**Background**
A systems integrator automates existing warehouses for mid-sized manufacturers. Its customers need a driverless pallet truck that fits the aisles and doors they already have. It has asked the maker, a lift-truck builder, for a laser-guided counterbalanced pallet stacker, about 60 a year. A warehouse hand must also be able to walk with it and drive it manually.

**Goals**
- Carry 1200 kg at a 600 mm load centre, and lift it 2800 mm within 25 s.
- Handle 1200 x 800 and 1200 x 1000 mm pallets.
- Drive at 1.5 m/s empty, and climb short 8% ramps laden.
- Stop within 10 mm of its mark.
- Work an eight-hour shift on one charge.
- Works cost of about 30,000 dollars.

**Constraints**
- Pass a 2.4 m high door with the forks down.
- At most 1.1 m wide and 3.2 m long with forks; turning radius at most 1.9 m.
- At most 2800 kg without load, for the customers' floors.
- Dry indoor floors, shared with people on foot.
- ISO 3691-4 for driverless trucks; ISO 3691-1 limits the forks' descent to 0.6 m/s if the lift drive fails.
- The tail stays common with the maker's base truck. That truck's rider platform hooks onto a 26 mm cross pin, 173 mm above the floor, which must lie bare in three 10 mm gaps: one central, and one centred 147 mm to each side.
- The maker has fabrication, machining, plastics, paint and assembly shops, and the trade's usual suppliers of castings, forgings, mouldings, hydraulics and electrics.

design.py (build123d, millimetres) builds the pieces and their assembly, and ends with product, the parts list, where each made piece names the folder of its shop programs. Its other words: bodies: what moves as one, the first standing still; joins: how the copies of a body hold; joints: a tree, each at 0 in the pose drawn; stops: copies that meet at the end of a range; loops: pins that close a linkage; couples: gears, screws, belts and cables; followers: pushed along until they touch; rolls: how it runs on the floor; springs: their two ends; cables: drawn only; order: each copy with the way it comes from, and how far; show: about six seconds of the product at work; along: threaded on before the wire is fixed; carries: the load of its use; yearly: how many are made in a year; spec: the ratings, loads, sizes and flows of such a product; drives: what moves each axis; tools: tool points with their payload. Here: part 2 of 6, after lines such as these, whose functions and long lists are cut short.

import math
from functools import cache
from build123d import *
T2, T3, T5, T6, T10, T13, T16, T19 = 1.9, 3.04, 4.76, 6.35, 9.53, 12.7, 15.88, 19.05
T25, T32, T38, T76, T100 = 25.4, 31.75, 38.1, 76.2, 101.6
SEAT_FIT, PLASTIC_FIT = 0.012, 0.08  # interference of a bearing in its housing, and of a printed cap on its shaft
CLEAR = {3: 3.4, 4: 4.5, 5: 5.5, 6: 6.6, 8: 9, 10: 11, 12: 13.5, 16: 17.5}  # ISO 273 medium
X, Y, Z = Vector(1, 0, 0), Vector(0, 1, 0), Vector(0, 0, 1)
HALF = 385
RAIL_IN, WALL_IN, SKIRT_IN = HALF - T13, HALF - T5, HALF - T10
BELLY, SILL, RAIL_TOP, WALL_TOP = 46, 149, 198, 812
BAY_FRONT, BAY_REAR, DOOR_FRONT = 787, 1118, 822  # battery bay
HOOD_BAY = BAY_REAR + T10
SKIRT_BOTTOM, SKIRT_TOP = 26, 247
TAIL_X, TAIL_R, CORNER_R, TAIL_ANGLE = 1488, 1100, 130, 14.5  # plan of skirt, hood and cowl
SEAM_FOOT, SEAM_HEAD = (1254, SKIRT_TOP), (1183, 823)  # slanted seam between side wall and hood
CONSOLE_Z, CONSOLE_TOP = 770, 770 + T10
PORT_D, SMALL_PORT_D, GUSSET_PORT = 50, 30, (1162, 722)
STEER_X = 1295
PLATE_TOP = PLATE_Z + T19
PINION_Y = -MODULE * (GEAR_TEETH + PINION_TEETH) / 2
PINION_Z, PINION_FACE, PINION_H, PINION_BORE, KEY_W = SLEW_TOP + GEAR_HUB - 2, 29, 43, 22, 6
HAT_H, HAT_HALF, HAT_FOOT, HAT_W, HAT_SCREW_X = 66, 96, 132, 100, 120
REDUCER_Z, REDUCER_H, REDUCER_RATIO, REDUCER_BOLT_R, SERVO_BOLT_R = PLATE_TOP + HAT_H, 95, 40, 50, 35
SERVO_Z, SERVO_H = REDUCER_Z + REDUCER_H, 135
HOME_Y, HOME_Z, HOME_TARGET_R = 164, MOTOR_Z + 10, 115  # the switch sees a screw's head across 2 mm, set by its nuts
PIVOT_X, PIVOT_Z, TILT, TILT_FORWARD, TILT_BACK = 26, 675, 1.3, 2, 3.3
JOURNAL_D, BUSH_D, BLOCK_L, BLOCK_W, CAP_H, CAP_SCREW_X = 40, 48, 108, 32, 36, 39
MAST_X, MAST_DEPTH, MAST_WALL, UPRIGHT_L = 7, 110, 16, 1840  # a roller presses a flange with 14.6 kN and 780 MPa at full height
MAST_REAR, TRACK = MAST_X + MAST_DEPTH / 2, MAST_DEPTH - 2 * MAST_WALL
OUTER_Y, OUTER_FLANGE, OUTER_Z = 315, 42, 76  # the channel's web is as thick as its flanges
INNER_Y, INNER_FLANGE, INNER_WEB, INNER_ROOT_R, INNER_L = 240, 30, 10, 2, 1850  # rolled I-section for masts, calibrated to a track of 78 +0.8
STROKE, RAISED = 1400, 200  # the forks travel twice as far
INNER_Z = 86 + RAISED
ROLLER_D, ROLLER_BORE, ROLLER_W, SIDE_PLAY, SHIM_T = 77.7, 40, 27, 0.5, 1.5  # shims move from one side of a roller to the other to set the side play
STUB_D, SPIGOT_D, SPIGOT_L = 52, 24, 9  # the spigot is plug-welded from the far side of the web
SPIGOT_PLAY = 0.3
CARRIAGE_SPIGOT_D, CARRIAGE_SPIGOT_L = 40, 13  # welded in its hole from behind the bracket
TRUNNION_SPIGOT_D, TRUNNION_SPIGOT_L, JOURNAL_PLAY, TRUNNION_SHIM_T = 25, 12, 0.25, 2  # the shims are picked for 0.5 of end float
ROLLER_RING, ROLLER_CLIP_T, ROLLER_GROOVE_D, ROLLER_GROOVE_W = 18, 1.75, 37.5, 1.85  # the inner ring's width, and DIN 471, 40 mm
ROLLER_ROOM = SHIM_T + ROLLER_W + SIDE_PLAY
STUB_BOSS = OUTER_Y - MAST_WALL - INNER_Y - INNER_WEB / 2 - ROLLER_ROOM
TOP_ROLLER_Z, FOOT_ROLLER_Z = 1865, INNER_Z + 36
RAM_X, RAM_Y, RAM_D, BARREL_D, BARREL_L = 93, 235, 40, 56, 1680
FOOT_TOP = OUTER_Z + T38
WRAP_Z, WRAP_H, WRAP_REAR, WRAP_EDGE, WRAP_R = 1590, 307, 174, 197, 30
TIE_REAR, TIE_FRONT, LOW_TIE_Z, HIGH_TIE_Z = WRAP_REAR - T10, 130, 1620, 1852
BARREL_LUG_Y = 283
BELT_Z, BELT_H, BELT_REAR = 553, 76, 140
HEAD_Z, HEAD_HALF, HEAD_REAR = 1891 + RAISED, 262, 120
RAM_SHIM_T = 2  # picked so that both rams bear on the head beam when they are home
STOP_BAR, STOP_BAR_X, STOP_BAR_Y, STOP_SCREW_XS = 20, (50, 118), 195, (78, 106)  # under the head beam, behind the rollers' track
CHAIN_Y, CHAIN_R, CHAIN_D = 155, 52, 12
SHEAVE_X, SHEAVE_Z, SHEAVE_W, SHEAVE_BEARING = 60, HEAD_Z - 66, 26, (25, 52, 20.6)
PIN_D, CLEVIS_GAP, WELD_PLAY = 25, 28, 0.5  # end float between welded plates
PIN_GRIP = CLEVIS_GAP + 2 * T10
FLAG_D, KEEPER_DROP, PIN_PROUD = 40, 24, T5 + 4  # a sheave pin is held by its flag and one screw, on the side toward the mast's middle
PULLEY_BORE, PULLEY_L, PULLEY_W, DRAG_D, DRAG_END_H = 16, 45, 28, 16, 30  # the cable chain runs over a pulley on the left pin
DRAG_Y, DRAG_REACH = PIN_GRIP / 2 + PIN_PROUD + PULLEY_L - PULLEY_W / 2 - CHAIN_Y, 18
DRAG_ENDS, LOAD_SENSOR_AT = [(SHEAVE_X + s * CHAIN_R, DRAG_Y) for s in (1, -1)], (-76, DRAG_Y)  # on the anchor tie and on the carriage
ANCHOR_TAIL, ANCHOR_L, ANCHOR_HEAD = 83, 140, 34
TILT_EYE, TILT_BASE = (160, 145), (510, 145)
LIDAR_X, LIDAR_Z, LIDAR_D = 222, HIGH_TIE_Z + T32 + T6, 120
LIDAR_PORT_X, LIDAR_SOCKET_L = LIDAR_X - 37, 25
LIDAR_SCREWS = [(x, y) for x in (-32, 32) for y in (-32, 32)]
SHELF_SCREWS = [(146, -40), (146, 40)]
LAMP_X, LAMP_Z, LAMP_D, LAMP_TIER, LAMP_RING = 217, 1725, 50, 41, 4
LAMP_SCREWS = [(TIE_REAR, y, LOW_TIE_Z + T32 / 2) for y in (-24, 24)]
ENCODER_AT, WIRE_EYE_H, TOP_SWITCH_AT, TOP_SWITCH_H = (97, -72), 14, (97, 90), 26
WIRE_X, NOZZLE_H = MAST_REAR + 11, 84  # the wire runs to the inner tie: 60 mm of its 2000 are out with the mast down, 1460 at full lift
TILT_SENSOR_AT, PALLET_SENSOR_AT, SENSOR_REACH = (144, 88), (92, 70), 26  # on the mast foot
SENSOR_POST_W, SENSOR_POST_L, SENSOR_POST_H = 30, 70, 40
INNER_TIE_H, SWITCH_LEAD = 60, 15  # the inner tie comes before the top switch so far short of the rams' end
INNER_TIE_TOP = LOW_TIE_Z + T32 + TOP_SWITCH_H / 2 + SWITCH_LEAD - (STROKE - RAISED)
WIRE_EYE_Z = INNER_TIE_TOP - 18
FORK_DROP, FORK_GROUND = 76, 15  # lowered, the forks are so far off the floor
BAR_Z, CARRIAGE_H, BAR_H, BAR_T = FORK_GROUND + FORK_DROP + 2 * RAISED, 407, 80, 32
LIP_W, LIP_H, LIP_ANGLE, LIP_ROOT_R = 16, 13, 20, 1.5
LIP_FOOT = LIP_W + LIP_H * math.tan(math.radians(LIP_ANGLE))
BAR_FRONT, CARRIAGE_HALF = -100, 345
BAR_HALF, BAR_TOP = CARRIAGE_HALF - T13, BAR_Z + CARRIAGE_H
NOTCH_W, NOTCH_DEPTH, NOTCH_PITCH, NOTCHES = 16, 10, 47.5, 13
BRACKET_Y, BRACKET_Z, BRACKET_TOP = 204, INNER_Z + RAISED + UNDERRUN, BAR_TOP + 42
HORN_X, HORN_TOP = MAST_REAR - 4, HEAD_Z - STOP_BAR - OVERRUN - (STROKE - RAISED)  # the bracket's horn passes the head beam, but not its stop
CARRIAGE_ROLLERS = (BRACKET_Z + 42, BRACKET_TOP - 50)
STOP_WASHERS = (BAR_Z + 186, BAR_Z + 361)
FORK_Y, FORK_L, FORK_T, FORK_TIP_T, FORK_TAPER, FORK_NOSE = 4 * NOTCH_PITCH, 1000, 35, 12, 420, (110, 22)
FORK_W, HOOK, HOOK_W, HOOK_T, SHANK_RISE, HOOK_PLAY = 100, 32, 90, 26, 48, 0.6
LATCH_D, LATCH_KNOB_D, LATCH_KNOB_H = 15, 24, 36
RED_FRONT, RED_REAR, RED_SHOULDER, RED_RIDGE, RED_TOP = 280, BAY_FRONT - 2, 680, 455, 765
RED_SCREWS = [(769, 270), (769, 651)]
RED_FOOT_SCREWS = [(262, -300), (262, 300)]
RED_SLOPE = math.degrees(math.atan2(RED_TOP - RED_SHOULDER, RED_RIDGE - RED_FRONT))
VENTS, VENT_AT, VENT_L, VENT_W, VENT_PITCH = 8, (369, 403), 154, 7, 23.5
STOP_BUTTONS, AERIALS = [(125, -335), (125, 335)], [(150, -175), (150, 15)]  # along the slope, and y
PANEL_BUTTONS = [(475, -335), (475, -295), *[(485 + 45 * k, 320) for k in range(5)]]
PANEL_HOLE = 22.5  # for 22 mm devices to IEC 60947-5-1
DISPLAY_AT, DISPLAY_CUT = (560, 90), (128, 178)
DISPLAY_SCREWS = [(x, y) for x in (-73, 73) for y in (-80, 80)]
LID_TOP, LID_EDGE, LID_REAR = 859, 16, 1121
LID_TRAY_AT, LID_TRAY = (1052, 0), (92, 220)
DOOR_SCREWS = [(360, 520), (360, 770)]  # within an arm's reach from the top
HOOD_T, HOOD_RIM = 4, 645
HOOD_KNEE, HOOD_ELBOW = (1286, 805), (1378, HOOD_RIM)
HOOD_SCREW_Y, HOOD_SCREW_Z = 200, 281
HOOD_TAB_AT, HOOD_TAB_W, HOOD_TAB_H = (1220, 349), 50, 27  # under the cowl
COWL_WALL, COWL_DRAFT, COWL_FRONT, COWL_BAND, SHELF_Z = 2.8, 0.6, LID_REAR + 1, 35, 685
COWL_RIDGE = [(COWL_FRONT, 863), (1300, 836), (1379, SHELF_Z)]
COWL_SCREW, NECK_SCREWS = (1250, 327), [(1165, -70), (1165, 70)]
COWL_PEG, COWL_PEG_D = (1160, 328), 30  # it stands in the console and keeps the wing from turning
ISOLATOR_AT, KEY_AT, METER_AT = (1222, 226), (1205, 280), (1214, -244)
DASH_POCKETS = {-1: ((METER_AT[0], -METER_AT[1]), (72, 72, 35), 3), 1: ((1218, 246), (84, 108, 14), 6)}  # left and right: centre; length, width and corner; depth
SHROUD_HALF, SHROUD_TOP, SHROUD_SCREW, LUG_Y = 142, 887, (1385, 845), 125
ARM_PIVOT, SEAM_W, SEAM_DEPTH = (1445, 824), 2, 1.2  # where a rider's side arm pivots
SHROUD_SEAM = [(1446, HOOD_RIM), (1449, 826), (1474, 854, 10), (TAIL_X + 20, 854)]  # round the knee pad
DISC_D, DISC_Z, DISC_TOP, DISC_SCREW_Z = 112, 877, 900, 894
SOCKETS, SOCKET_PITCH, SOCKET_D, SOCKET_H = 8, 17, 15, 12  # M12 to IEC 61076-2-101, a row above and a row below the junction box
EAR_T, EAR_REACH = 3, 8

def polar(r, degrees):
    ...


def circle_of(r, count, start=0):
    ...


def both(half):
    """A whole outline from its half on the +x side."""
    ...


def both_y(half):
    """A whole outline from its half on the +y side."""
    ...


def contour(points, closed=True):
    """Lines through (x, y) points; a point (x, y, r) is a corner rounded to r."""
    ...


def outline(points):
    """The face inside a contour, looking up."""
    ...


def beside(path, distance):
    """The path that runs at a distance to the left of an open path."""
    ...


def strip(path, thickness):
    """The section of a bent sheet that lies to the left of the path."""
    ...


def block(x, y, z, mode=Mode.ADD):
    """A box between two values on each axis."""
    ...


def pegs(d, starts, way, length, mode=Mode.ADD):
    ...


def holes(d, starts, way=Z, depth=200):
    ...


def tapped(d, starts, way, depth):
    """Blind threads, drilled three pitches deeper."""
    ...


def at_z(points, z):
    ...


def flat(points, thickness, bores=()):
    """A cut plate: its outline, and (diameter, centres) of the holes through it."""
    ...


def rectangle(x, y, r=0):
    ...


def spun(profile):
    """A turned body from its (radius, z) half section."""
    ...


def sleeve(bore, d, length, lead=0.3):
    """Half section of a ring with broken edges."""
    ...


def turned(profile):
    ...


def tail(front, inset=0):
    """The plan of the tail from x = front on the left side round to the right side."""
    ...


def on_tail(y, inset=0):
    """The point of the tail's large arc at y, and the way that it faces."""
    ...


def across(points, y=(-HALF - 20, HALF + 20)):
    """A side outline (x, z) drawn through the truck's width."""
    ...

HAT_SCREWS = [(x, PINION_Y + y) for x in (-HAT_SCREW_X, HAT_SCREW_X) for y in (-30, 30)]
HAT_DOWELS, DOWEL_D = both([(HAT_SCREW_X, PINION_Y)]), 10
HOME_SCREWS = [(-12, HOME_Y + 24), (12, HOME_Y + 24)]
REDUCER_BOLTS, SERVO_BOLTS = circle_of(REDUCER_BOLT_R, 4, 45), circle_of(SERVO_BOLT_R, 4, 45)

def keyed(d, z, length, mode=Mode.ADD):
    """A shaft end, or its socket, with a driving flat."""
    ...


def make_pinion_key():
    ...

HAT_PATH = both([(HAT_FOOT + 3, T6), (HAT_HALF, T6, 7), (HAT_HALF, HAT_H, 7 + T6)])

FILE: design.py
@cache
def make_steering_bracket():
    with BuildPart() as part:
        extrude(Plane.XZ * strip(HAT_PATH, T6), HAT_W / 2, both=True)
        holes(CLEAR[8], [(x, y - PINION_Y) for x, y in HAT_SCREWS])
        holes(DOWEL_D + 0.03, [(x, y - PINION_Y) for x, y in HAT_DOWELS])
        holes(6, REDUCER_BOLTS)
        holes(70.3, [(0, 0)])
    return part.part


@cache
def make_reducer_case():
    with BuildPart() as part:
        extrude(outline(rectangle((-45, 45), (-45, 45), 6)), 10)
        pegs(88, [(0, 0, 10)], Z, REDUCER_H - 30)
        extrude(Plane.XY.offset(REDUCER_H - 20) * outline(rectangle((-31, 31), (-31, 31), 4)), 20)
        pegs(70, [(0, 0, -4)], Z, 4)
        add(spun([(0, -4), (17.55, -4), (17.55, 14), (35, 14), (35, 56), (12.05, 56), (12.05, REDUCER_H - 4), (25.02, REDUCER_H - 4), (25.02, REDUCER_H), (0, REDUCER_H)]),
            mode=Mode.SUBTRACT)
        holes(CLEAR[6], REDUCER_BOLTS, Z, 10)
        holes(4, at_z(SERVO_BOLTS, REDUCER_H), -Z, 12)
    return part.part


@cache
def make_reducer_output():
    """Planet carrier and shaft, from the pinion's underside up."""
    with BuildPart() as part:
        face = REDUCER_Z - PINION_Z
        add(spun([(0, 1), (PINION_BORE / 2 - 0.01, 1), (PINION_BORE / 2 - 0.01, PINION_H), (17.5, PINION_H), (17.5, face + 14.2), (34, face + 14.2), (34, face + 44), (0, face + 44)]))
        add(make_pinion_key(), mode=Mode.SUBTRACT)
    return part.part


@cache
def make_reducer_input():
    with BuildPart() as part:
        add(spun([(0, 44.5), (20, 44.5), (20, 55.8), (12, 55.8), (12, REDUCER_H - 6), (0, REDUCER_H - 6)]))
        keyed(14, REDUCER_H - 30, 24, Mode.SUBTRACT)
    return part.part


@cache
def make_servo_stator():
    with BuildPart() as part:
        extrude(outline(rectangle((-30, 30), (-30, 30), 4)), 8)
        with BuildSketch(Plane.XY.offset(8)) as body:
            Rectangle(60, 60)
            chamfer(body.vertices(), 16.5)
        extrude(amount=SERVO_H - 33)
        pegs(54, [(0, 0, SERVO_H - 25)], Z, 25)  # encoder
        pegs(50, [(0, 0, -3)], Z, 3)
        block((-12, 12), (-42, -29), (80, 104))  # plugs
        add(spun([(0, -3), (7.55, -3), (7.55, 14), (16.5, 14), (16.5, 100), (0, 100)]), mode=Mode.SUBTRACT)
        holes(CLEAR[4], SERVO_BOLTS, Z, 8)
    return part.part


@cache
def make_servo_rotor():
    with BuildPart() as part:
        add(spun([(0, -5), (7.5, -5), (7.5, 14.2), (16, 14.2), (16, 99.8), (0, 99.8)]))
        keyed(14, -29, 24)
    return part.part


@cache
def make_home_bracket():
    with BuildPart() as part:
        extrude(Plane.YZ * strip([(0, HOME_Z - PLATE_TOP + 16), (0, 0, 3 + T3), (36, 0)], T3), 22, both=True)
        holes(CLEAR[6], [(x, y - HOME_Y) for x, y in HOME_SCREWS])
        holes(12.5, [(0, 0, HOME_Z - PLATE_TOP)], Y, T3)
    return part.part


@cache
def make_home_switch():
    return turned([(0, -35), (6, -35), (6, 20), (4, 20), (4, 28), (0, 28)])


# ---------------------------------------------------------------- mast

def outer_upright(side):
    """A channel along z: its back lies on y = 0 and it opens to +y."""
    with BuildPart() as part:
        extrude(outline(both([(MAST_DEPTH / 2, 0), (MAST_DEPTH / 2, OUTER_FLANGE), (TRACK / 2, OUTER_FLANGE), (TRACK / 2, MAST_WALL)])), UPRIGHT_L)
        holes(SPIGOT_D, [(0, 0, TOP_ROLLER_Z - OUTER_Z)], Y, MAST_WALL)
        holes(TRUNNION_SPIGOT_D, [(side * (MAST_X - PIVOT_X), 0, PIVOT_Z - OUTER_Z)], Y, MAST_WALL)  # reamed in line through both uprights
    return part.part


@cache
def make_outer_upright():
    return outer_upright(-1)


@cache
def make_right_outer_upright():
    return outer_upright(1)


INNER_SECTION = both_y(both([(MAST_DEPTH / 2, INNER_FLANGE), (TRACK / 2, INNER_FLANGE), (TRACK / 2, INNER_WEB / 2, INNER_ROOT_R)]))


@cache
def make_inner_upright():
    """One length of rolled section: no seam runs along the roller tracks, and nothing stands in them."""
    with BuildPart() as part:
        extrude(outline(INNER_SECTION), INNER_L)
        holes(SPIGOT_D, [(0, -INNER_WEB, FOOT_ROLLER_Z - INNER_Z)], Y)
    return part.part


@cache
def make_inner_tie():
    return flat(rectangle((INNER_FLANGE - INNER_Y, INNER_Y - INNER_FLANGE), (INNER_TIE_TOP - INNER_TIE_H, INNER_TIE_TOP)), T6, [(4, [(ENCODER_AT[1], WIRE_EYE_Z)])])


STUB_R = ROLLER_BORE / 2 + 0.007  # m5


def stub_groove(boss):
    near = boss + 2 * SHIM_T + ROLLER_RING
    return near, near + ROLLER_GROOVE_W


def spigot(d, length):
    return [(0, -length), (d / 2 - 1, -length), (d / 2, 1 - length), (d / 2, 0)]


def stub(boss, *locating):
    """A roller's journal on a boss that is welded all round; the spigot locates it."""
    r, end, (near, far) = STUB_R, boss + ROLLER_W - 0.5, stub_groove(boss)
    return [*spigot(*locating), (STUB_D / 2, 0), (STUB_D / 2, boss - 0.5), (STUB_D / 2 - 0.5, boss),
            (r, boss), (r, near), (ROLLER_GROOVE_D / 2, near), (ROLLER_GROOVE_D / 2, far), (r, far), (r, end - 1), (r - 1, end), (0, end)]


CARRIAGE_BOSS = INNER_Y - INNER_WEB / 2 - ROLLER_ROOM - BRACKET_Y
MAST_STUB, CARRIAGE_STUB = stub(STUB_BOSS, SPIGOT_D - SPIGOT_PLAY, SPIGOT_L), stub(CARRIAGE_BOSS, CARRIAGE_SPIGOT_D, CARRIAGE_SPIGOT_L)
BUSH_FLANGE = 2
TRUNNION_BOSS = RAIL_IN - BLOCK_W - BUSH_FLANGE - WELD_PLAY - TRUNNION_SHIM_T - OUTER_Y
JOURNAL_R = (JOURNAL_D - JOURNAL_PLAY) / 2
TRUNNION = [*spigot(TRUNNION_SPIGOT_D - 0.03, TRUNNION_SPIGOT_L), (35, 0), (35, TRUNNION_BOSS - 1), (34, TRUNNION_BOSS), (JOURNAL_R, TRUNNION_BOSS),
            (JOURNAL_R, 57), (JOURNAL_R - 1, 58), (0, 58)]
TRUNNION_BUSH = [(JOURNAL_D / 2 + 0.5, 0), (29, 0), (29, BUSH_FLANGE), (BUSH_D / 2 + 0.01, BUSH_FLANGE), (BUSH_D / 2 + 0.01, BUSH_FLANGE + BLOCK_W - 0.5),
                 (BUSH_D / 2 - 0.5, BUSH_FLANGE + BLOCK_W), (JOURNAL_D / 2, BUSH_FLANGE + BLOCK_W), (JOURNAL_D / 2, 0.5)]


@cache
def make_mast_stub():
    return turned(MAST_STUB)


@cache
def make_carriage_stub():
    return turned(CARRIAGE_STUB)


@cache
def make_mast_roller():
    return turned([(ROLLER_BORE / 2, 0), (ROLLER_D / 2, 0, 2), (ROLLER_D / 2, ROLLER_W, 2), (29, ROLLER_W), (29, ROLLER_RING), (ROLLER_BORE / 2, ROLLER_RING)])


@cache
def make_roller_circlip():
    return circlip(ROLLER_GROOVE_D, 24, ROLLER_CLIP_T)


@cache
def make_trunnion():
    return turned(TRUNNION)


@cache
def make_trunnion_bush():
    with BuildPart() as part:
        add(spun(TRUNNION_BUSH))
        holes(4, [(0, 0, BUSH_FLANGE + BLOCK_W / 2)], Y)  # grease hole
    return part.part


OUTER_IN = OUTER_Y - OUTER_FLANGE
RAM_SEATS = both_y([(RAM_X, RAM_Y)])


def pair(centre, reach):
    return [(centre[0], centre[1] - reach), (centre[0], centre[1] + reach)]


MAST_SENSOR_SCREWS = at_z(pair(TILT_SENSOR_AT, SENSOR_REACH), FOOT_TOP + EAR_T) + at_z(pair(PALLET_SENSOR_AT, SENSOR_REACH), FOOT_TOP + SENSOR_POST_H + EAR_T)


@cache
def make_mast_foot():
    return flat(both_y([(MAST_REAR + 4, OUTER_IN - 6), (MAST_REAR, OUTER_IN + 2), (MAST_REAR, OUTER_Y), (128, OUTER_Y, 20), (185, 60, 30)]), T38,
                [(CLEAR[12], RAM_SEATS), (6, pair(ENCODER_AT, 38)), (5, pair(TILT_SENSOR_AT, SENSOR_REACH))])


@cache
def make_sensor_post():
    """It lifts the pallet sensor's window above the lowered fork bar."""
    with BuildPart() as part:
        Box(SENSOR_POST_W, SENSOR_POST_L, SENSOR_POST_H, align=(Align.CENTER, Align.CENTER, Align.MIN))
        tapped(5, at_z(pair((0, 0), SENSOR_REACH), SENSOR_POST_H), -Z, 12)
    return part.part


@cache
def make_tilt_lug():
    x, z = TILT_EYE
    return flat([(x - 75, FOOT_TOP), (x + 25, FOOT_TOP), (x + 25, z + 26, 25), (x - 20, z + 26, 25)], T10, [(PIN_D, [TILT_EYE])])


@cache
def make_mast_belt():
    with BuildPart() as part:
        extrude(strip([(MAST_REAR, -OUTER_Y), (BELT_REAR, -OUTER_Y, 25), (BELT_REAR, OUTER_Y, 25), (MAST_REAR, OUTER_Y)], T10), BELT_H)
    return part.part


def head_wrap(side):
    with BuildPart() as part:
        extrude(strip([(WRAP_REAR, WRAP_EDGE), (WRAP_REAR, OUTER_Y, WRAP_R), (MAST_REAR, OUTER_Y)], T10), WRAP_H)
        fillet(part.edges().filter_by(Axis.X).group_by(Axis.Y)[0], 12)
        holes(6, [(WRAP_REAR, WRAP_EDGE + 30, WRAP_H - 29)], -X, T10)
        holes(24, [(104, OUTER_Y, WRAP_H - 59)], -Y, T10)  # for a crane hook
        if side < 0:
            mirror(about=Plane.XZ, mode=Mode.REPLACE)
    return part.part


@cache
def make_left_head_wrap():
    return head_wrap(-1)


@cache
def make_right_head_wrap():
    return head_wrap(1)


REAR_ANCHORS = both_y([(SHEAVE_X + CHAIN_R, CHAIN_Y)])
FRONT_ANCHORS = both_y([(SHEAVE_X - CHAIN_R, CHAIN_Y)])
BARREL_LUGS = both_y([(RAM_X, BARREL_LUG_Y)])


@cache
def make_anchor_tie():
    near, far, back = RAM_Y - BARREL_D / 2 - 3, RAM_Y + BARREL_D / 2 + 3, RAM_X + BARREL_D / 2 + 3
    with BuildPart() as part:
        extrude(outline(both_y([(86, near, 6), (back, near, 28), (back, far, 28), (72, far, 4), (72, OUTER_Y - T10), (TIE_REAR, OUTER_Y - T10, WRAP_R - T10 + 2)])), T32)
        holes(CLEAR[16], REAR_ANCHORS)
        holes(10, BARREL_LUGS)
        tapped(4, at_z(pair(TOP_SWITCH_AT, 18) + pair(DRAG_ENDS[0], DRAG_REACH), T32), -Z, 10)
        tapped(5, [(x, y, z - LOW_TIE_Z) for x, y, z in LAMP_SCREWS], -X, 11)
    return part.part


@cache
def make_lidar_tie():
    half = OUTER_Y - WRAP_R
    return flat(rectangle((TIE_FRONT, TIE_REAR), (-half, half)), T32, [(8, SHELF_SCREWS)])


@cache
def make_lidar_shelf():
    return flat(both_y([(TIE_FRONT, 62, 5), (LIDAR_X + 62, 62, 45)]), T6,
                [(CLEAR[8], SHELF_SCREWS), (CLEAR[6], [(LIDAR_X + x, y) for x, y in LIDAR_SCREWS]), (SMALL_PORT_D, [(LIDAR_PORT_X, 0)])])


@cache
def make_inner_foot():
    return flat(rectangle((MAST_X - MAST_DEPTH / 2, MAST_REAR), (-INNER_Y - INNER_FLANGE, INNER_Y + INNER_FLANGE), 3), T13)


STOP_SCREWS = [(x, s * STOP_BAR_Y) for s in (-1, 1) for x in STOP_SCREW_XS]


@cache
def make_head_beam():
    """Welded to each upright with a fillet of 6 all round: the 465 N m between ram and sheave give 45 MPa in the throat."""
    with BuildPart() as part:
        extrude(outline(both_y([(MAST_REAR, HEAD_HALF), (HEAD_REAR, HEAD_HALF, 28)])), T38)
        holes(CLEAR[12], RAM_SEATS)
        tapped(10, STOP_SCREWS, Z, 18)
    return part.part


@cache
def make_carriage_stop():
    """Screwed on when the carriage is in the mast."""
    with BuildPart() as part:
        block(STOP_BAR_X, (-STOP_BAR / 2, STOP_BAR / 2), (-STOP_BAR, 0))
        holes(CLEAR[10], [(x, 0, 0) for x in STOP_SCREW_XS], -Z)
    return part.part


@cache
def make_sheave_hanger():
    bottom = SHEAVE_Z - KEEPER_DROP - 20
    return flat([(MAST_REAR, HEAD_Z), (SHEAVE_X - 28, SHEAVE_Z + 15, 28), (SHEAVE_X - 28, bottom, 20), (SHEAVE_X + 32, bottom, 20), (HEAD_REAR - 4, HEAD_Z)], T10,
                [(PIN_D, [(SHEAVE_X, SHEAVE_Z)]), (8, [(SHEAVE_X, SHEAVE_Z - KEEPER_DROP)])])


SHEAVE_SHOULDER = (SHEAVE_W - SHEAVE_BEARING[2]) / 2
SHEAVE_ROOT_R = CHAIN_R - CHAIN_D / 2
SHEAVE_SEAT = (SHEAVE_BEARING[1] - SEAT_FIT) / 2
SHEAVE = [(22, 0), (CHAIN_R, 0), (CHAIN_R, 2), (SHEAVE_ROOT_R, 2), (SHEAVE_ROOT_R, SHEAVE_W - 2), (CHAIN_R, SHEAVE_W - 2), (CHAIN_R, SHEAVE_W),
          (SHEAVE_SEAT + 0.5, SHEAVE_W), (SHEAVE_SEAT, SHEAVE_W - 0.5), (SHEAVE_SEAT, SHEAVE_SHOULDER), (22, SHEAVE_SHOULDER)]
SHEAVE_SPACER = sleeve(PIN_D + 0.2, 32, (CLEVIS_GAP - SHEAVE_BEARING[2] - WELD_PLAY) / 2)
CLIP_T, CLIP_GROOVE_D, CLIP_GROOVE_W = 1.2, 23.9, 1.3  # DIN 471, 25 mm
PIN_R, PIN_GROOVE = PIN_D / 2 - 0.015, PIN_GRIP + WELD_PLAY


def headed_pin(r, groove, groove_d, groove_w):
    """Half section of a pin with a flat head and a groove for its clip."""
    head = round(r + 3.5)
    return [(0, -3), (head - 0.5, -3), (head, -2.5), (head, 0), (r, 0), (r, groove), (groove_d / 2, groove), (groove_d / 2, groove + groove_w),
            (r, groove + groove_w), (r, groove + 4), (r - 1, groove + 5), (0, groove + 5)]


CLEVIS_PIN = headed_pin(PIN_R, PIN_GROOVE, CLIP_GROOVE_D, CLIP_GROOVE_W)
SHEAVE_PIN = [(0, -PIN_PROUD), (PIN_R - 0.5, -PIN_PROUD), (PIN_R, 0.5 - PIN_PROUD), (PIN_R, PIN_GRIP - 0.5), (PIN_R - 0.5, PIN_GRIP), (0, PIN_GRIP)]
PIN_THREAD_L, PULLEY_PLAY = 21, 0.3
PULLEY_END, PULLEY_ROOT_R = PULLEY_L - PULLEY_PLAY, CHAIN_R - DRAG_D / 2
PULLEY_TRACK = (PULLEY_L - PULLEY_W + 2.5, PULLEY_L - 2.5)
CABLE_PULLEY = [((PULLEY_BORE + PULLEY_PLAY) / 2, PULLEY_PLAY), (14, PULLEY_PLAY), (14, PULLEY_L - PULLEY_W), (CHAIN_R, PULLEY_L - PULLEY_W), (CHAIN_R, PULLEY_TRACK[0]),
                *[(PULLEY_ROOT_R, z) for z in PULLEY_TRACK], (CHAIN_R, PULLEY_TRACK[1]), (CHAIN_R, PULLEY_END), ((PULLEY_BORE + PULLEY_PLAY) / 2, PULLEY_END)]


@cache
def make_sheave():
    return turned(SHEAVE)

@cache
def make_sheave_spacer():
    return turned(SHEAVE_SPACER)


@cache
def make_clevis_pin():
    return turned(CLEVIS_PIN)


@cache
def make_sheave_pin():
    """It ends flush with the outer hanger, 6 clear of the carriage; its thread takes a puller, or the pulley's screw."""
    with BuildPart() as part:
        add(spun(SHEAVE_PIN))
        tapped(12, [(0, 0, -PIN_PROUD)], Z, PIN_THREAD_L)
    return part.part


@cache
def make_pin_flag():
    r, tip = FLAG_D / 2, KEEPER_DROP + 12
    return flat(both_y([(-r, r + 4, r - 3), (tip, 12, 9)]), T5, [(PIN_D + 0.2, [(0, 0)]), (CLEAR[8], [(KEEPER_DROP, 0)])])


@cache
def make_cable_pulley():
    return turned(CABLE_PULLEY)


@cache
def make_pulley_screw():
    with BuildPart() as part:
        add(spun([(0, -18), (6, -18), (6, 0), (PULLEY_BORE / 2, 0), (PULLEY_BORE / 2, PULLEY_L), (12, PULLEY_L), (12, PULLEY_L + 11, 1), (0, PULLEY_L + 11)]))
        with BuildSketch(Plane.XY.offset(PULLEY_L + 11)):
            RegularPolygon(4, 6, major_radius=False)
        extrude(amount=-7, mode=Mode.SUBTRACT)
    return part.part


@cache
def circlip(groove_d=CLIP_GROOVE_D, r=15.5, thickness=CLIP_T):
    with BuildPart() as part:
        with BuildSketch():
            Circle(r)
            Circle(groove_d / 2, mode=Mode.SUBTRACT)
            with Locations((r, 0)):
                Rectangle(12, 3, mode=Mode.SUBTRACT)
        extrude(amount=thickness)
    return part.part


@cache
def make_chain_anchor():
    with BuildPart() as part:
        pegs(16, [(0, 0, 0)], Z, ANCHOR_L)
        pegs(16, [(0, 0, ANCHOR_L)], Z, 4)
        extrude(Plane.XZ * outline([(-8, ANCHOR_L + 4), (8, ANCHOR_L + 4), (8, ANCHOR_L + ANCHOR_HEAD, 7), (-8, ANCHOR_L + ANCHOR_HEAD, 7)]), 12, both=True)
        pegs(6, [(0, -14, ANCHOR_L + ANCHOR_HEAD - 8)], Y, 28)  # chain pin
    return part.part


BARREL_BASE, RAM_COLLAR = 60, 30
RAM_L = HEAD_Z - RAM_SHIM_T - RAISED - FOOT_TOP - BARREL_BASE
GLAND_Z = BARREL_BASE + RAM_COLLAR + STROKE
BARREL_LUG_T, BARREL_FLOAT = 10, 5  # the barrel stands on its foot alone: its lug slides on a sleeve
BARREL_LUG_Z, PORT_Z, BARREL_SLEEVE_L = LOW_TIE_Z + T32 + BARREL_FLOAT - FOOT_TOP, 42, BARREL_LUG_T + 2 * BARREL_FLOAT
BARREL_SLEEVE = sleeve(10.5, 16, BARREL_SLEEVE_L)
G38_D, G38_PITCH = 16.66, 1.337  # pipe thread G3/8 to ISO 228-1
PORT_FACE, COUPLING_ROOM = BARREL_D / 2 + 1, 14  # the hose coupling's stud of 12 goes in after the burst valve
BURST_BODY_L, BURST_L, BURST_DISC_D, BURST_DISC_T, BURST_GAP = 11, 23, 12.5, 1.5, 0.4  # a screw-in cartridge
BURST_HOLES, BURST_HOLE_D, BURST_ORIFICE_D = circle_of(4, 4), 3, 1.5
PORT_THREAD_L, BURST_FACE = COUPLING_ROOM + BURST_BODY_L, PORT_FACE - COUPLING_ROOM
DISC_ROOM_D, DISC_ROOM_DEPTH, OIL_WAY_D, OIL_WAY_Y = 14.5, 41, 8, 6


@cache
def make_lift_barrel():
    """The ram's collar stops on the base and on the gland's spacer."""
    with BuildPart() as part:
        r = BARREL_D / 2
        add(spun([(0, 0), (r - 1, 0), (r, 1), (r, BARREL_L - 3), (r - 3, BARREL_L), (RAM_D / 2 + 0.05, BARREL_L), (RAM_D / 2 + 0.05, GLAND_Z), (23, GLAND_Z),
                  (23, BARREL_BASE), (0, BARREL_BASE)]))
        lug_y = BARREL_LUG_Y - RAM_Y
        extrude(Plane.XY.offset(BARREL_LUG_Z) * outline([(-14, 23.5), (14, 23.5), (14, lug_y + 14, 12), (-14, lug_y + 14, 12)]), BARREL_LUG_T)
        holes(CLEAR[16], [(0, lug_y, BARREL_LUG_Z)], Z, BARREL_LUG_T)
        holes(12, [(0, 0, 0)], Z, 24)
        mouth = [(0, -PORT_FACE, PORT_Z)]
        pegs(22, mouth, Y, 9)
        holes(G38_D, mouth, Y, PORT_THREAD_L)  # G3/8 port: the burst valve seats on the shoulder at its end
        holes(DISC_ROOM_D, mouth, Y, DISC_ROOM_DEPTH)
        holes(OIL_WAY_D, [(0, OIL_WAY_Y, PORT_Z)], Z, BARREL_BASE - PORT_Z)
    return part.part


@cache
def make_burst_valve():
    """Oil that rushes out of the barrel shuts the disc against its spring, and the ram then sinks on the disc's orifice alone.

    It is drawn open and in one piece, without the spring
    """
    with BuildPart() as part:
        r, disc_z = G38_D / 2, -BURST_BODY_L - BURST_GAP
        add(spun([(0, -BURST_BODY_L), (r - 0.3, -BURST_BODY_L), (r, 0.3 - BURST_BODY_L), (r, 0), (0, 0)]))
        holes(BURST_HOLE_D, BURST_HOLES, -Z, BURST_BODY_L)  # for the oil, and for the pin key that screws it in
        pegs(3, [(0, 0, 0)], -Z, BURST_L)  # stem
        pegs(BURST_DISC_D, [(0, 0, disc_z)], -Z, BURST_DISC_T)
        holes(BURST_ORIFICE_D, at_z(BURST_HOLES[:1], disc_z), -Z, BURST_DISC_T)
    return part.part


@cache
def make_barrel_sleeve():
    return turned(BARREL_SLEEVE)


@cache
def make_lift_ram():
    with BuildPart() as part:
        add(spun([(0, 0), (22.9, 0), (22.9, RAM_COLLAR), (RAM_D / 2, RAM_COLLAR), (RAM_D / 2, RAM_L - 1), (RAM_D / 2 - 1, RAM_L), (0, RAM_L)]))
        holes(12, [(0, 0, RAM_L)], -Z, 26)
    return part.part


@cache
def make_ram_shim():
    return turned(rectangle((6.5, 18.5), (0, RAM_SHIM_T)))


def leaned(point, degrees=TILT):
    """Where a point of the upright mast lies when the mast leans back."""
    pivot = Vector(PIVOT_X, 0, PIVOT_Z)
    return (Vector(point) - pivot).rotate(Axis.Y, degrees) + pivot


def tilt_span(degrees):
    return leaned((TILT_EYE[0], 0, TILT_EYE[1]), degrees) - Vector(TILT_BASE[0], 0, TILT_BASE[1])


TILT_SPAN = tilt_span(TILT).length
TILT_IN, TILT_OUT = tilt_span(-TILT_FORWARD).length - TILT_SPAN, tilt_span(TILT_BACK).length - TILT_SPAN
PISTON_Z, PISTON_H, EYE_W = 130, 40, CLEVIS_GAP - 1


@cache
def make_tilt_barrel():
    with BuildPart() as part:
        low, high = PISTON_Z + TILT_IN, PISTON_Z + PISTON_H + TILT_OUT
        add(spun([(0, 62), (30, 62), (37.5, 70), (37.5, 245), (16.05, 245), (16.05, high), (31.5, high), (31.5, low), (0, low)]))
        extrude(Plane.XZ * outline([(-24, -24, 23), (24, -24, 23), (24, 63), (-24, 63)]), EYE_W / 2, both=True)
        holes(PIN_D + 0.05, [(0, -20, 0)], Y)
        pegs(20, [(34, 0, 85), (34, 0, 150)], X, 12)  # G1/4 ports
    return part.part


@cache
def make_tilt_rod():
    with BuildPart() as part:
        add(spun([(0, PISTON_Z), (31.45, PISTON_Z), (31.45, PISTON_Z + PISTON_H), (16, PISTON_Z + PISTON_H), (16, TILT_SPAN - 45), (0, TILT_SPAN - 45)]))
        extrude(Plane.XZ * outline([(-18, TILT_SPAN - 46), (18, TILT_SPAN - 46), (24, TILT_SPAN + 23, 21), (-24, TILT_SPAN + 23, 21)]), EYE_W / 2, both=True)
        holes(PIN_D + 0.05, [(0, -20, TILT_SPAN)], Y)
    return part.part


LIDAR_BASE, LIDAR_BODY = 36, 104
LIDAR_CASE_SCREWS = [Plane((*polar(LIDAR_D / 2 - 2, angle), LIDAR_BASE - 10), z_dir=polar(1, angle)) for angle in range(45, 360, 90)]


@cache
def make_lidar_base():
    with BuildPart() as part:
        add(spun([(0, 0), (LIDAR_D / 2 - 2, 0), (LIDAR_D / 2, 2), (LIDAR_D / 2, LIDAR_BASE), (0, LIDAR_BASE)]))
        pegs(SOCKET_D, [(LIDAR_PORT_X - LIDAR_X, 0, 0)], -Z, LIDAR_SOCKET_L)  # its socket reaches through the shelf
        holes(6, LIDAR_SCREWS, Z, 13)
        for seat in LIDAR_CASE_SCREWS:
            holes(9, [seat.origin], seat.z_dir, 5)
    return part.part


@cache
def make_lidar_case_screw():
    return turned([(0, 0), (4, 0), (4, 2.5, 1.5), (0, 2.5)])


@cache
def make_lidar_body():
    with BuildPart() as part:
        pegs(LIDAR_D + 2, [(0, 0, LIDAR_BASE)], Z, LIDAR_BODY)
        block((LIDAR_D / 2 - 4, LIDAR_D), (-25, 25), (LIDAR_BASE + 35, LIDAR_BASE + 80), Mode.SUBTRACT)
        pegs(5, [(LIDAR_D / 2 - 4, 0, LIDAR_BASE + 44 + 9 * k) for k in range(4)], X, 1.5)  # status lamps
    return part.part


@cache
def make_lidar_head():
    z, r = LIDAR_BASE + LIDAR_BODY, LIDAR_D / 2
    return turned([(0, z), (r, z), (r, z + 8), (r - 7, z + 10), (r - 7, z + 20), (r - 2, z + 20), (r - 2, z + 27), (33, z + 32), (30, z + 74, 6), (0, z + 74)])


@cache
def make_lamp_base():
    with BuildPart() as part:
        foot, pivot = TIE_REAR - LAMP_X, LAMP_SCREWS[0][2] - LAMP_Z
        add(spun([(0, pivot), (11, pivot), (11, -58), (LAMP_D / 2, -50), (LAMP_D / 2, 0), (0, 0)]))
        pegs(34, [(0, -14, pivot)], Y, 28)  # folding knuckle
        block((foot, 0), (-10, 10), (pivot - 11, pivot + 11))
        block((foot, foot + 4), (-33, 33), (pivot - 14, pivot + 14))
        holes(CLEAR[5], [(foot, y, pivot) for _, y, _ in LAMP_SCREWS], X, 4)
    return part.part


@cache
def lamp_tier():
    return turned(rectangle((0, LAMP_D / 2), (LAMP_RING, LAMP_TIER)))


@cache
def make_lamp_ring():
    """The joint under each tier, and the cap."""
    return turned([(0, 0), (LAMP_D / 2 + 0.5, 0), (LAMP_D / 2 + 0.5, LAMP_RING, 1), (0, LAMP_RING)])


def footed(size, reach, d):
    """A sensor's case on a foot with two holes along y."""
    with BuildPart() as part:
        extrude(outline(rectangle((-size[0] / 2, size[0] / 2), (-size[1] / 2, size[1] / 2), 3)), size[2])
        extrude(outline(rectangle((-d - 2, d + 2), (-reach - d - 2, reach + d + 2), 3)), EAR_T)
        holes(CLEAR[d], pair((0, 0), reach))
    return part.part


@cache
def make_height_encoder():
    with BuildPart() as part:
        add(footed((60, 58, 70), 38, 6))
        pegs(10, [(WIRE_X - ENCODER_AT[0], 0, 0)], Z, NOZZLE_H)  # the wire's nozzle
    return part.part


@cache
def make_tilt_sensor():
    return footed((30, 38, 22), SENSOR_REACH, 5)


@cache
def make_pallet_sensor():
    """It looks ahead between the forks: over the lower fork bar when they are down, and under the load when it is carried."""
    with BuildPart() as part:
        add(footed((44, 38, 66), SENSOR_REACH, 5))
        holes(24, [(-22, 0, 48)], X, 1.5)  # window
    return part.part


@cache
def make_top_switch():
    return footed((60, 24, TOP_SWITCH_H), 18, 4)


@cache
def make_cable_chain_end():
    return footed((18, 24, DRAG_END_H), DRAG_REACH, 4)


@cache
def make_load_sensor():
    """It looks ahead over the lower fork bar, and sees the load when that is at the shanks."""
    with BuildPart() as part:
        add(footed((30, 20, 30), DRAG_REACH, 4))
        holes(12, [(-15, 0, 18)], X, 1)  # window
    return part.part


@cache
def make_wire_eye():
    return turned([(0, -6), (2, -6), (2, 0), (4, 0), (4, WIRE_EYE_H, 2), (0, WIRE_EYE_H)])


@cache
def make_cable_tie():
    """Round a lift barrel and the two cables that lie along it on +x."""
    def band(more):
        big, small, reach = BARREL_D / 2 + more, 7.8 + more, 32
        slope = math.asin((big - small) / reach)
        return outline([(big / math.sin(slope), 0, small), *both_y([(big * math.tan(slope / 2), big, big), (-big, big, big)])])

    with BuildPart() as part:
        extrude(band(1.2) - band(0), 5)
    return part.part


# ---------------------------------------------------------------- carriage and forks

NOTCH_XS = [NOTCH_PITCH * (k - NOTCHES // 2) for k in range(NOTCHES)]


@cache
def make_fork_bar():
    """Along x; the lip stands on the -y edge of the top."""
    with BuildPart() as part:
        section = [(0, -BAR_H), (BAR_T, -BAR_H), (BAR_T, -LIP_H), (LIP_FOOT, -LIP_H, LIP_ROOT_R), (LIP_W, 0), (0, 0)]
        extrude(Plane.YZ * outline(section), BAR_HALF, both=True)
        with BuildSketch(Plane.XZ):
            with Locations([(x, 0) for x in NOTCH_XS]):
                RectangleRounded(NOTCH_W, 2 * NOTCH_DEPTH, LIP_ROOT_R)
        extrude(amount=-BAR_T, mode=Mode.SUBTRACT)
    return part.part


WASHER_X = BAR_FRONT + BAR_T / 2


@cache
def make_carriage_side():
    return flat(rectangle((BAR_FRONT, BAR_FRONT + BAR_T), (STOP_WASHERS[0] - 21, BAR_TOP - LIP_H)), T13, [(10, [(WASHER_X, z) for z in STOP_WASHERS])])


STOP_WASHER = sleeve(CLEAR[10], 44, 5, 0.5)


@cache
def make_stop_washer():
    return turned(STOP_WASHER)


@cache
def make_roller_bracket():
    front, rear, neck = BAR_FRONT + BAR_T, 48, STOP_BAR_X[0] - 5
    horn = [(rear, HORN_TOP - 80), (HORN_X, HORN_TOP - 50), (HORN_X, HORN_TOP), (neck, HORN_TOP, 3)]
    return flat([(front, BRACKET_Z), (rear, BRACKET_Z, 15), *horn, (neck, BRACKET_TOP, 15), (-45, BRACKET_TOP, 8), (-45, BAR_TOP - 20), (front, BAR_TOP - 20)], T19,
                [(CARRIAGE_SPIGOT_D + SPIGOT_PLAY, [(MAST_X, z) for z in CARRIAGE_ROLLERS])])


@cache
def make_chain_lug():
    reach = BRACKET_Y - T19 - CHAIN_Y
    return flat([(-45, reach), (-20, -24, 15), (20, -24, 15), (20, reach)], T25, [(CLEAR[16], [(0, 0)])])


@cache
def make_carriage_shelf():
    """Welded on the lower fork bar, for the cable chain's end and the load sensor."""
    return flat(rectangle((BAR_FRONT + 6, DRAG_ENDS[1][0] + 12), (DRAG_Y - 28, DRAG_Y + 28), 5), T6, [(4, pair(DRAG_ENDS[1], DRAG_REACH) + pair(LOAD_SENSOR_AT, DRAG_REACH))])


FORK_H, BLADE_TOP, HOOK_TOP = CARRIAGE_H + SHANK_RISE, FORK_T - FORK_DROP, CARRIAGE_H + HOOK_T
LATCH_X = LIP_FOOT / 2
FORK = [(0, FORK_H), (-FORK_T, FORK_H, 3), (-FORK_T, BLADE_TOP, 18), (-FORK_T - FORK_L, BLADE_TOP, 4), (-FORK_T - FORK_L, BLADE_TOP - FORK_TIP_T, 4),
        (FORK_TAPER - FORK_T - FORK_L, -FORK_DROP), (0, -FORK_DROP, 15)]


@cache
def make_fork():
    """A forged arm with an upset heel, sold with its two hooks to ISO 2328 class 2A; 180 MPa in the blade at the rated load."""
    with BuildPart() as part:
        extrude(outline(FORK), FORK_W)
        tip, (run, rise) = -FORK_T - FORK_L, FORK_NOSE
        for edge, inward in ((0, 1), (FORK_W, -1)):
            add(across([(tip - run, edge + 2 * inward * rise), (tip + run, edge), (tip - run, edge)], (-FORK_T - 1, 1)), mode=Mode.SUBTRACT)
        reach = LIP_H - HOOK_PLAY
        for root, out in ((CARRIAGE_H, 1), (-HOOK_PLAY, -1)):
            claw, back, gap = root - out * reach, root + out * HOOK_T, LIP_W + 0.5
            hook = outline([(0, root), (gap, root), (gap + reach * math.tan(math.radians(LIP_ANGLE)), claw), (HOOK, claw, 3), (HOOK, back, 10), (0, back)])
            extrude(Plane.XY.offset((FORK_W - HOOK_W) / 2) * hook, HOOK_W)
        holes(LATCH_D + 0.3, [(LATCH_X, HOOK_TOP, FORK_W / 2)], -Y, HOOK_T + LIP_H)
    return part.part


@cache
def make_fork_latch():
    """The fork's own pin drops into a notch of the upper bar, and is lifted by its knob; its spring and the cross pin that keeps it in are left off"""
    r, knob, tip = LATCH_D / 2, LATCH_KNOB_D / 2, 1 - HOOK_T - NOTCH_DEPTH
    return turned([(0, tip), (r - 1, tip), (r, tip + 1), (r, 0), (r + 2, 0), (r + 2, 16), (4, 18), (4, LATCH_KNOB_H - 9), (knob, LATCH_KNOB_H - 8), (knob, LATCH_KNOB_H, 4), (0, LATCH_KNOB_H)])


# ---------------------------------------------------------------- covers

RED_SLOPE_PLANE = Plane((RED_FRONT, 0, RED_SHOULDER), x_dir=X.rotate(Axis.Y, -RED_SLOPE), z_dir=Z.rotate(Axis.Y, -RED_SLOPE))
RED_BEND = 2 + T2


@cache
def make_red_side():
    with BuildPart() as part:
        with BuildSketch():
            add(outline([(RED_FRONT, RAIL_TOP), (RED_REAR, RAIL_TOP), (RED_REAR, RED_TOP), (RED_RIDGE, RED_TOP, RED_BEND), (RED_FRONT, RED_SHOULDER, RED_BEND)]))
            with Locations([(VENT_AT[0], VENT_AT[1] + k * VENT_PITCH) for k in range(VENTS)]):
                SlotOverall(VENT_L, VENT_W, rotation=RED_SLOPE, mode=Mode.SUBTRACT)
        extrude(amount=T2)
        holes(CLEAR[8], RED_SCREWS)
    return part.part


@cache
def make_red_top():
    with BuildPart() as part:
        path = [(RED_REAR, RED_TOP), (RED_RIDGE, RED_TOP, RED_BEND), (RED_FRONT, RED_SHOULDER, RED_BEND), (RED_FRONT, RAIL_TOP + T2, 2), (RED_FRONT - 28, RAIL_TOP + T2)]
        extrude(Plane.XZ * strip(path, T2), HALF - T2, both=True)
        holes(CLEAR[6], at_z(RED_FOOT_SCREWS, RAIL_TOP), Z, T2)
        holes(PANEL_HOLE, at_z(PANEL_BUTTONS, RED_TOP), -Z, T2)
        holes(CLEAR[4], [(DISPLAY_AT[0] + x, DISPLAY_AT[1] + y, RED_TOP) for x, y in DISPLAY_SCREWS], -Z, T2)
        holes(PANEL_HOLE, [RED_SLOPE_PLANE.from_local_coords(p) for p in STOP_BUTTONS + AERIALS], -RED_SLOPE_PLANE.z_dir, T2)
        with BuildSketch(Plane.XY.offset(RED_TOP)):
            with Locations(DISPLAY_AT):
                RectangleRounded(*DISPLAY_CUT, 3)
        extrude(amount=-T2, mode=Mode.SUBTRACT)
    return part.part


@cache
def make_lid():
    with BuildPart() as part:
        section = both([(HALF, WALL_TOP), (HALF, LID_TOP - LID_EDGE, RED_BEND), (HALF - LID_EDGE, LID_TOP, RED_BEND)])
        start, width = RED_REAR + 8, HALF - LID_EDGE - 6
        extrude(Plane.YZ.offset(start) * strip(section, T2), LID_REAR - start)
        extrude(Plane.XZ * strip([(start, LID_TOP), (RED_REAR - 3, LID_TOP, RED_BEND + 1), (RED_REAR - 3, WALL_TOP)], T2), width, both=True)
        with BuildSketch(Plane.XY.offset(LID_TOP)):
            with Locations(LID_TRAY_AT):
                RectangleRounded(LID_TRAY[0] + 7, LID_TRAY[1] + 7, 9)
        extrude(amount=-T2, mode=Mode.SUBTRACT)
    return part.part


@cache
def make_lid_rib():
    """Its legs reach down between the side walls, and the front one lies behind the bulkhead: the lid only comes off upward."""
    top = LID_TOP - T2
    return flat(both([(330, top - 20, 15), (345, WALL_TOP - 25, 3), (WALL_IN - 4, WALL_TOP - 25, 3), (WALL_IN - 1, WALL_TOP - 15), (WALL_IN - 1, top - 15), (WALL_IN - 16, top)]), T3)


@cache
def make_lid_tray():
    with BuildPart() as part:
        with BuildSketch():
            RectangleRounded(132, 330, 6)
        extrude(amount=3)
        with BuildSketch():
            RectangleRounded(LID_TRAY[0] + 6, LID_TRAY[1] + 6, 9)
        extrude(amount=-28)
        with BuildSketch(Plane.XY.offset(3)):
            RectangleRounded(*LID_TRAY, 6)
        extrude(amount=-28, mode=Mode.SUBTRACT)
    return part.part


@cache
def make_door():
    with BuildPart() as part:
        z = (SILL + 1, WALL_TOP - 1)
        block((DOOR_FRONT + 1.5, BAY_REAR - 10), (HALF - T3, HALF), z)
        extrude(Plane.XY.offset(RAIL_TOP) * strip([(BAY_REAR, 346), (BAY_REAR, HALF, 3 + T3), (BAY_REAR - 10, HALF)], T3), z[1] - RAIL_TOP)
        holes(CLEAR[6], [(BAY_REAR, y, h) for y, h in DOOR_SCREWS], -X, T3)
        add(across(rectangle((922, 1014), (726, 771), 14)), mode=Mode.SUBTRACT)  # hand hole
    return part.part


HOOD_EDGE = [(SEAM_HEAD[0] + 2, SEAM_HEAD[1]), (*HOOD_KNEE, 25), (*HOOD_ELBOW, 45), (TAIL_X + 30, HOOD_RIM)]
CUP_RIM, CUP_D, CUP_BORE = 28, 22, 18


def hood_point(side, inset):
    spot, way = on_tail(side * HOOD_SCREW_Y)
    return spot - way * inset + Z * HOOD_SCREW_Z, way


@cache
def make_hood():
    with BuildPart() as part:
        skin = Shell.extrude(Pos(0, 0, SKIRT_TOP - 10) * contour(tail(BAY_REAR), closed=False), (0, 0, 700))
        shape = across([*HOOD_EDGE, (TAIL_X + 30, SKIRT_TOP + 1), (SEAM_FOOT[0] + 2, SKIRT_TOP + 1)])
        faces = [piece for face in skin.faces() for piece in (face & shape).faces()]
        add(Solid.thicken(Shell(faces), HOOD_T))
        for side in (-1, 1):
            spot, way = hood_point(side, -1)
            holes(CUP_D + 0.3, [spot], -way, 8)
    return part.part


LUG_FACE = T10 + 0.05  # the lug's edges meet the curved skirt
SCREW_CUP = [(CLEAR[8] / 2, 0), (CUP_D / 2, 0), (CUP_D / 2, LUG_FACE), (CUP_RIM / 2, LUG_FACE), (CUP_RIM / 2, LUG_FACE + 1), (CUP_BORE / 2, LUG_FACE + 1),
             (CUP_BORE / 2, 2.5), (CLEAR[8] / 2, 2.5)]  # its rim lies over the hood


@cache
def make_screw_cup():
    return turned(SCREW_CUP)


@cache
def make_hood_tab():
    """Solvent-welded inside an upper corner of the hood, and screwed to the console."""
    with BuildPart() as part:
        wall = HALF - HOOD_T - HOOD_TAB_AT[1]
        extrude(Plane.YZ * strip([(-10, 0), (wall, 0, 2 * HOOD_T + 0.5), (wall, HOOD_TAB_H)], HOOD_T), HOOD_TAB_W / 2, both=True)
        holes(SLEEVE_D[6] + 0.5, [(0, 0)])
    return part.part


def slope_plane(a, b):
    """The cowl's face between two points of its ridge; y stays y."""
    way = Vector(b[0] - a[0], 0, b[1] - a[1]).normalized()
    return Plane((a[0], 0, a[1]), x_dir=way, z_dir=way.cross(Y))


DASH, DASH_SLOPE = slope_plane(*COWL_RIDGE[:2]), slope_plane(*COWL_RIDGE[1:])


def on_dash(point, depth=0):
    return DASH.from_local_coords(((point[0] - COWL_FRONT) / DASH.x_dir.X, point[1], -depth))


def dash_pocket(side, wall=0):
    """The recess round the meter, or round isolator and key; with a wall, its back."""
    centre, (length, width, r), depth = DASH_POCKETS[side]

    def ring(down):
        more = 1.1 * wall - 0.4 * down
        return Plane(on_dash(centre, down), DASH.x_dir, DASH.z_dir) * contour(rectangle((-length / 2 - more, length / 2 + more), (-width / 2 - more, width / 2 + more), r + more))

    return Solid.make_loft([ring(depth + wall), ring(-1)], ruled=True)


def cowl_body(inset):
    """The right half of the cowl, or with an inset the room inside it."""
    front, bottom = COWL_FRONT - 50, HOOD_RIM - 20 - inset

    def profile(points, y):
        (x0, z0), knee, (x1, z1) = beside(points, -inset)
        head, foot = z0 + (z0 - knee[1]) * (x0 - front) / (knee[0] - x0), x1 + (x1 - knee[0]) * (z1 - bottom) / (knee[1] - z1)
        return Plane.XZ.offset(-y) * contour([(front, head), (*knee, 18 - inset), (foot, bottom), (front, bottom)])

    rim = beside([(COWL_FRONT, 834), HOOD_KNEE, HOOD_ELBOW], 6)
    deck = Solid.make_loft([profile(COWL_RIDGE, 60), profile(COWL_RIDGE, HALF - COWL_BAND - inset / 2), profile(rim, HALF + 0.5 - inset / 2)], ruled=True)
    ring = lambda more, z: Pos(0, 0, z) * contour(tail(front + 5, more))
    shelf = Solid.make_loft([ring(inset - 2, bottom + 1), ring(inset - 2, HOOD_RIM + 5 - inset / 2), ring(38 + inset / 2, SHELF_Z - inset)], ruled=True)
    sides = Solid.make_loft([Pos(0, 0, z) * contour(tail(front + 10, inset + (z - HOOD_RIM) * math.tan(math.radians(COWL_DRAFT)))) for z in (600, 900)], ruled=True)
    return (deck + shelf) & sides


@cache
def shroud_body(inset):
    """The raised middle of the cowl: it widens upward to a crowned, rounded top."""
    def plan(half, rear, z):
        front = COWL_FRONT - 40
        return Pos(0, 0, z) * contour([(front, inset - half), (rear - inset, inset - half, 55 - inset), (rear - inset, half - inset, 55 - inset), (front, half - inset)])

    with BuildPart() as part:
        add(Solid.make_loft([plan(SHROUD_HALF - 2, TAIL_X, HOOD_RIM - 30), plan(SHROUD_HALF + 14, TAIL_X + 7, 900)], ruled=True))
        crown = [(COWL_FRONT - 50, 862 - inset), (1400, SHROUD_TOP + 4 - inset, 1500 - inset), (TAIL_X + 100, 868 - inset)]
        add(across([*crown, (TAIL_X + 100, 950), (COWL_FRONT - 50, 950)]), mode=Mode.SUBTRACT)
        fillet([e for e in part.edges() if e.bounding_box().min.Z > 840 and e.center().X > COWL_FRONT - 30 and (abs(e.center().Y) > 100 or e.center().X > 1470)], 24 - inset)
    return part.part


COWL_FLOOR, METER_D, SLEEVE_D, SLEEVE_COLLAR = 3, 52, {6: 8, 8: 11}, 1


def cowl_well(d, z):
    """A drafted round about the cowl's screw."""
    return Solid.make_cone(d / 2, d / 2 + 90 * math.tan(math.radians(2 * COWL_DRAFT)), 90, Plane((*COWL_SCREW, z)))


@cache
def cowl_outside(side):
    """What the mould's cavity shapes: the skin, the seams of the raised panels, the recess and the screw's well."""
    with BuildPart() as part:
        add(cowl_body(0))
        add(cowl_well(13, CONSOLE_TOP + COWL_FLOOR), mode=Mode.SUBTRACT)
        add(dash_pocket(side), mode=Mode.SUBTRACT)
        for plane, seam in ((DASH_SLOPE, [(12, 302), (100, 283, 14), (101, 140)]), (DASH, [(12, 309), (169, 305)])):
            extrude(plane.offset(0.5) * strip(seam, 3.5), 1.5 / plane.z_dir.Z, dir=-Z, mode=Mode.SUBTRACT)
    return part.part


def cowl_inside(side):
    """What the mould's core leaves free: the wall within its edges, and the screw's boss, less the holes."""
    with BuildPart() as part:
        plan = [(COWL_FRONT, HALF + 5), (COWL_FRONT, SHROUD_HALF + 13), (1302, SHROUD_HALF + 13), (1379, SHROUD_HALF + 3), (1452, SHROUD_HALF + 2, 40), (1478, 124), (TAIL_X + 9, 124), (TAIL_X + 9, HALF + 5)]
        extrude(Plane.XY.offset(HOOD_RIM + 1) * outline(plan), 250)
        add(across([(COWL_FRONT - 30, 834), (COWL_FRONT, 834), *beside(HOOD_EDGE, 1)[1:3], (TAIL_X + 30, HOOD_RIM + 1), (TAIL_X + 30, 500), (COWL_FRONT - 30, 500)], (COWL_SCREW[1] + 14, HALF + 20)),
            mode=Mode.SUBTRACT)
        add(cowl_body(COWL_WALL), mode=Mode.SUBTRACT)
        add(cowl_well(13 + 2 * COWL_WALL - 0.6, CONSOLE_TOP))
        add(dash_pocket(side, COWL_WALL))
        r, draft = COWL_PEG_D / 2, 95 * math.tan(math.radians(COWL_DRAFT))
        add(Pos(*COWL_PEG, CONSOLE_Z) * spun([(r - 1.2, 0), (r, 0), (r + draft, 95), (r - 1.2 - draft, 95)]))
        holes(SLEEVE_D[6] + 0.3, [(*COWL_SCREW, CONSOLE_TOP)], Z, 8)
        for d, (x, y) in [(METER_D + 1, METER_AT)] if side < 0 else [(PANEL_HOLE + 0.5, KEY_AT), (24, ISOLATOR_AT)]:
            holes(d, [on_dash((x, abs(y)), DASH_POCKETS[side][2] + COWL_WALL / 2) - Z * 20])
    return part.part


def cowl_wing(side):
    """The cowl is moulded as a left and a right wing, which the shroud joins"""
    with BuildPart() as part:
        add(cowl_outside(side))
        add(cowl_inside(side), mode=Mode.INTERSECT)
        if side < 0:
            mirror(about=Plane.XZ, mode=Mode.REPLACE)
    return part.part


@cache
def make_left_cowl():
    return cowl_wing(-1)


@cache
def make_right_cowl():
    return cowl_wing(1)


def shroud_shell(x, bottom):
    with BuildPart() as part:
        add(shroud_body(0) - shroud_body(COWL_WALL))
        block(x, (-HALF, HALF), (bottom, 950), Mode.INTERSECT)
        holes(DISC_D + 4, [(STEER_X, 0, 850)])
    return part.part


@cache
def make_cowl_neck():
    with BuildPart() as part:
        add(shroud_shell((HOOD_BAY + 1, STEER_X - 0.5), 822))
        add(shroud_shell((COWL_FRONT, HOOD_BAY + 1), 847))
        pegs(16, at_z(NECK_SCREWS, CONSOLE_TOP), Z, 870 - CONSOLE_TOP - 0.5)
        holes(3.7, at_z(NECK_SCREWS, CONSOLE_TOP), Z, 16)
    return part.part


SHROUD_SEAT = LUG_Y + 12


def collar_sleeve(screw, grip):
    """It takes the screw's preload off a plastic cover."""
    bore, r, top = screw / 2 + 0.2, SLEEVE_D[screw] / 2, grip + SLEEVE_COLLAR
    return turned([(bore, 0), (r, 0), (r, grip), (screw, grip), (screw, top), (bore, top)])

@cache
def make_cowl_sleeve():
    return collar_sleeve(6, COWL_FLOOR)


@cache
def make_tab_sleeve():
    return collar_sleeve(6, HOOD_T)


@cache
def make_shroud_sleeve():
    return collar_sleeve(8, SHROUD_SEAT - LUG_Y)


@cache
def make_shroud():
    with BuildPart() as part:
        add(shroud_shell((STEER_X + 0.5, TAIL_X + 30), HOOD_RIM + 1))
        x, z = SHROUD_SCREW
        for side in (-1, 1):
            pivot = Plane((ARM_PIVOT[0], 0, ARM_PIVOT[1]), z_dir=side * Y)
            mouth = lambda wall: pivot * spun([(0, 116 - wall), (21 + wall, 116 - wall), (21 + wall, 136), (33 + wall, 160), (0, 160)])
            add([pocket & shroud_body(2) for pocket in (Solid.make_cylinder(14, 40, Plane((x, side * LUG_Y, z), z_dir=side * Y)), mouth(4))])
            holes(SLEEVE_D[8] + 0.3, [(x, side * LUG_Y, z)], side * Y)
            holes(20, [(x, side * SHROUD_SEAT, z)], side * Y)
            add(mouth(0), mode=Mode.SUBTRACT)
        seam, slot = across([*SHROUD_SEAM, *reversed(beside(SHROUD_SEAM, SEAM_W))]), across(rectangle((1400, 1434), (SHROUD_TOP - 10, SHROUD_TOP + 10)), (-32, 32))
        add([groove - shroud_body(SEAM_DEPTH) for groove in (seam, slot)], mode=Mode.SUBTRACT)
        add(across([(1412, SHROUD_TOP - 7), (1424, SHROUD_TOP - 7), (1437, 920, 4), (1426, 924, 4)], (-26, 26)))  # release tab
    return part.part
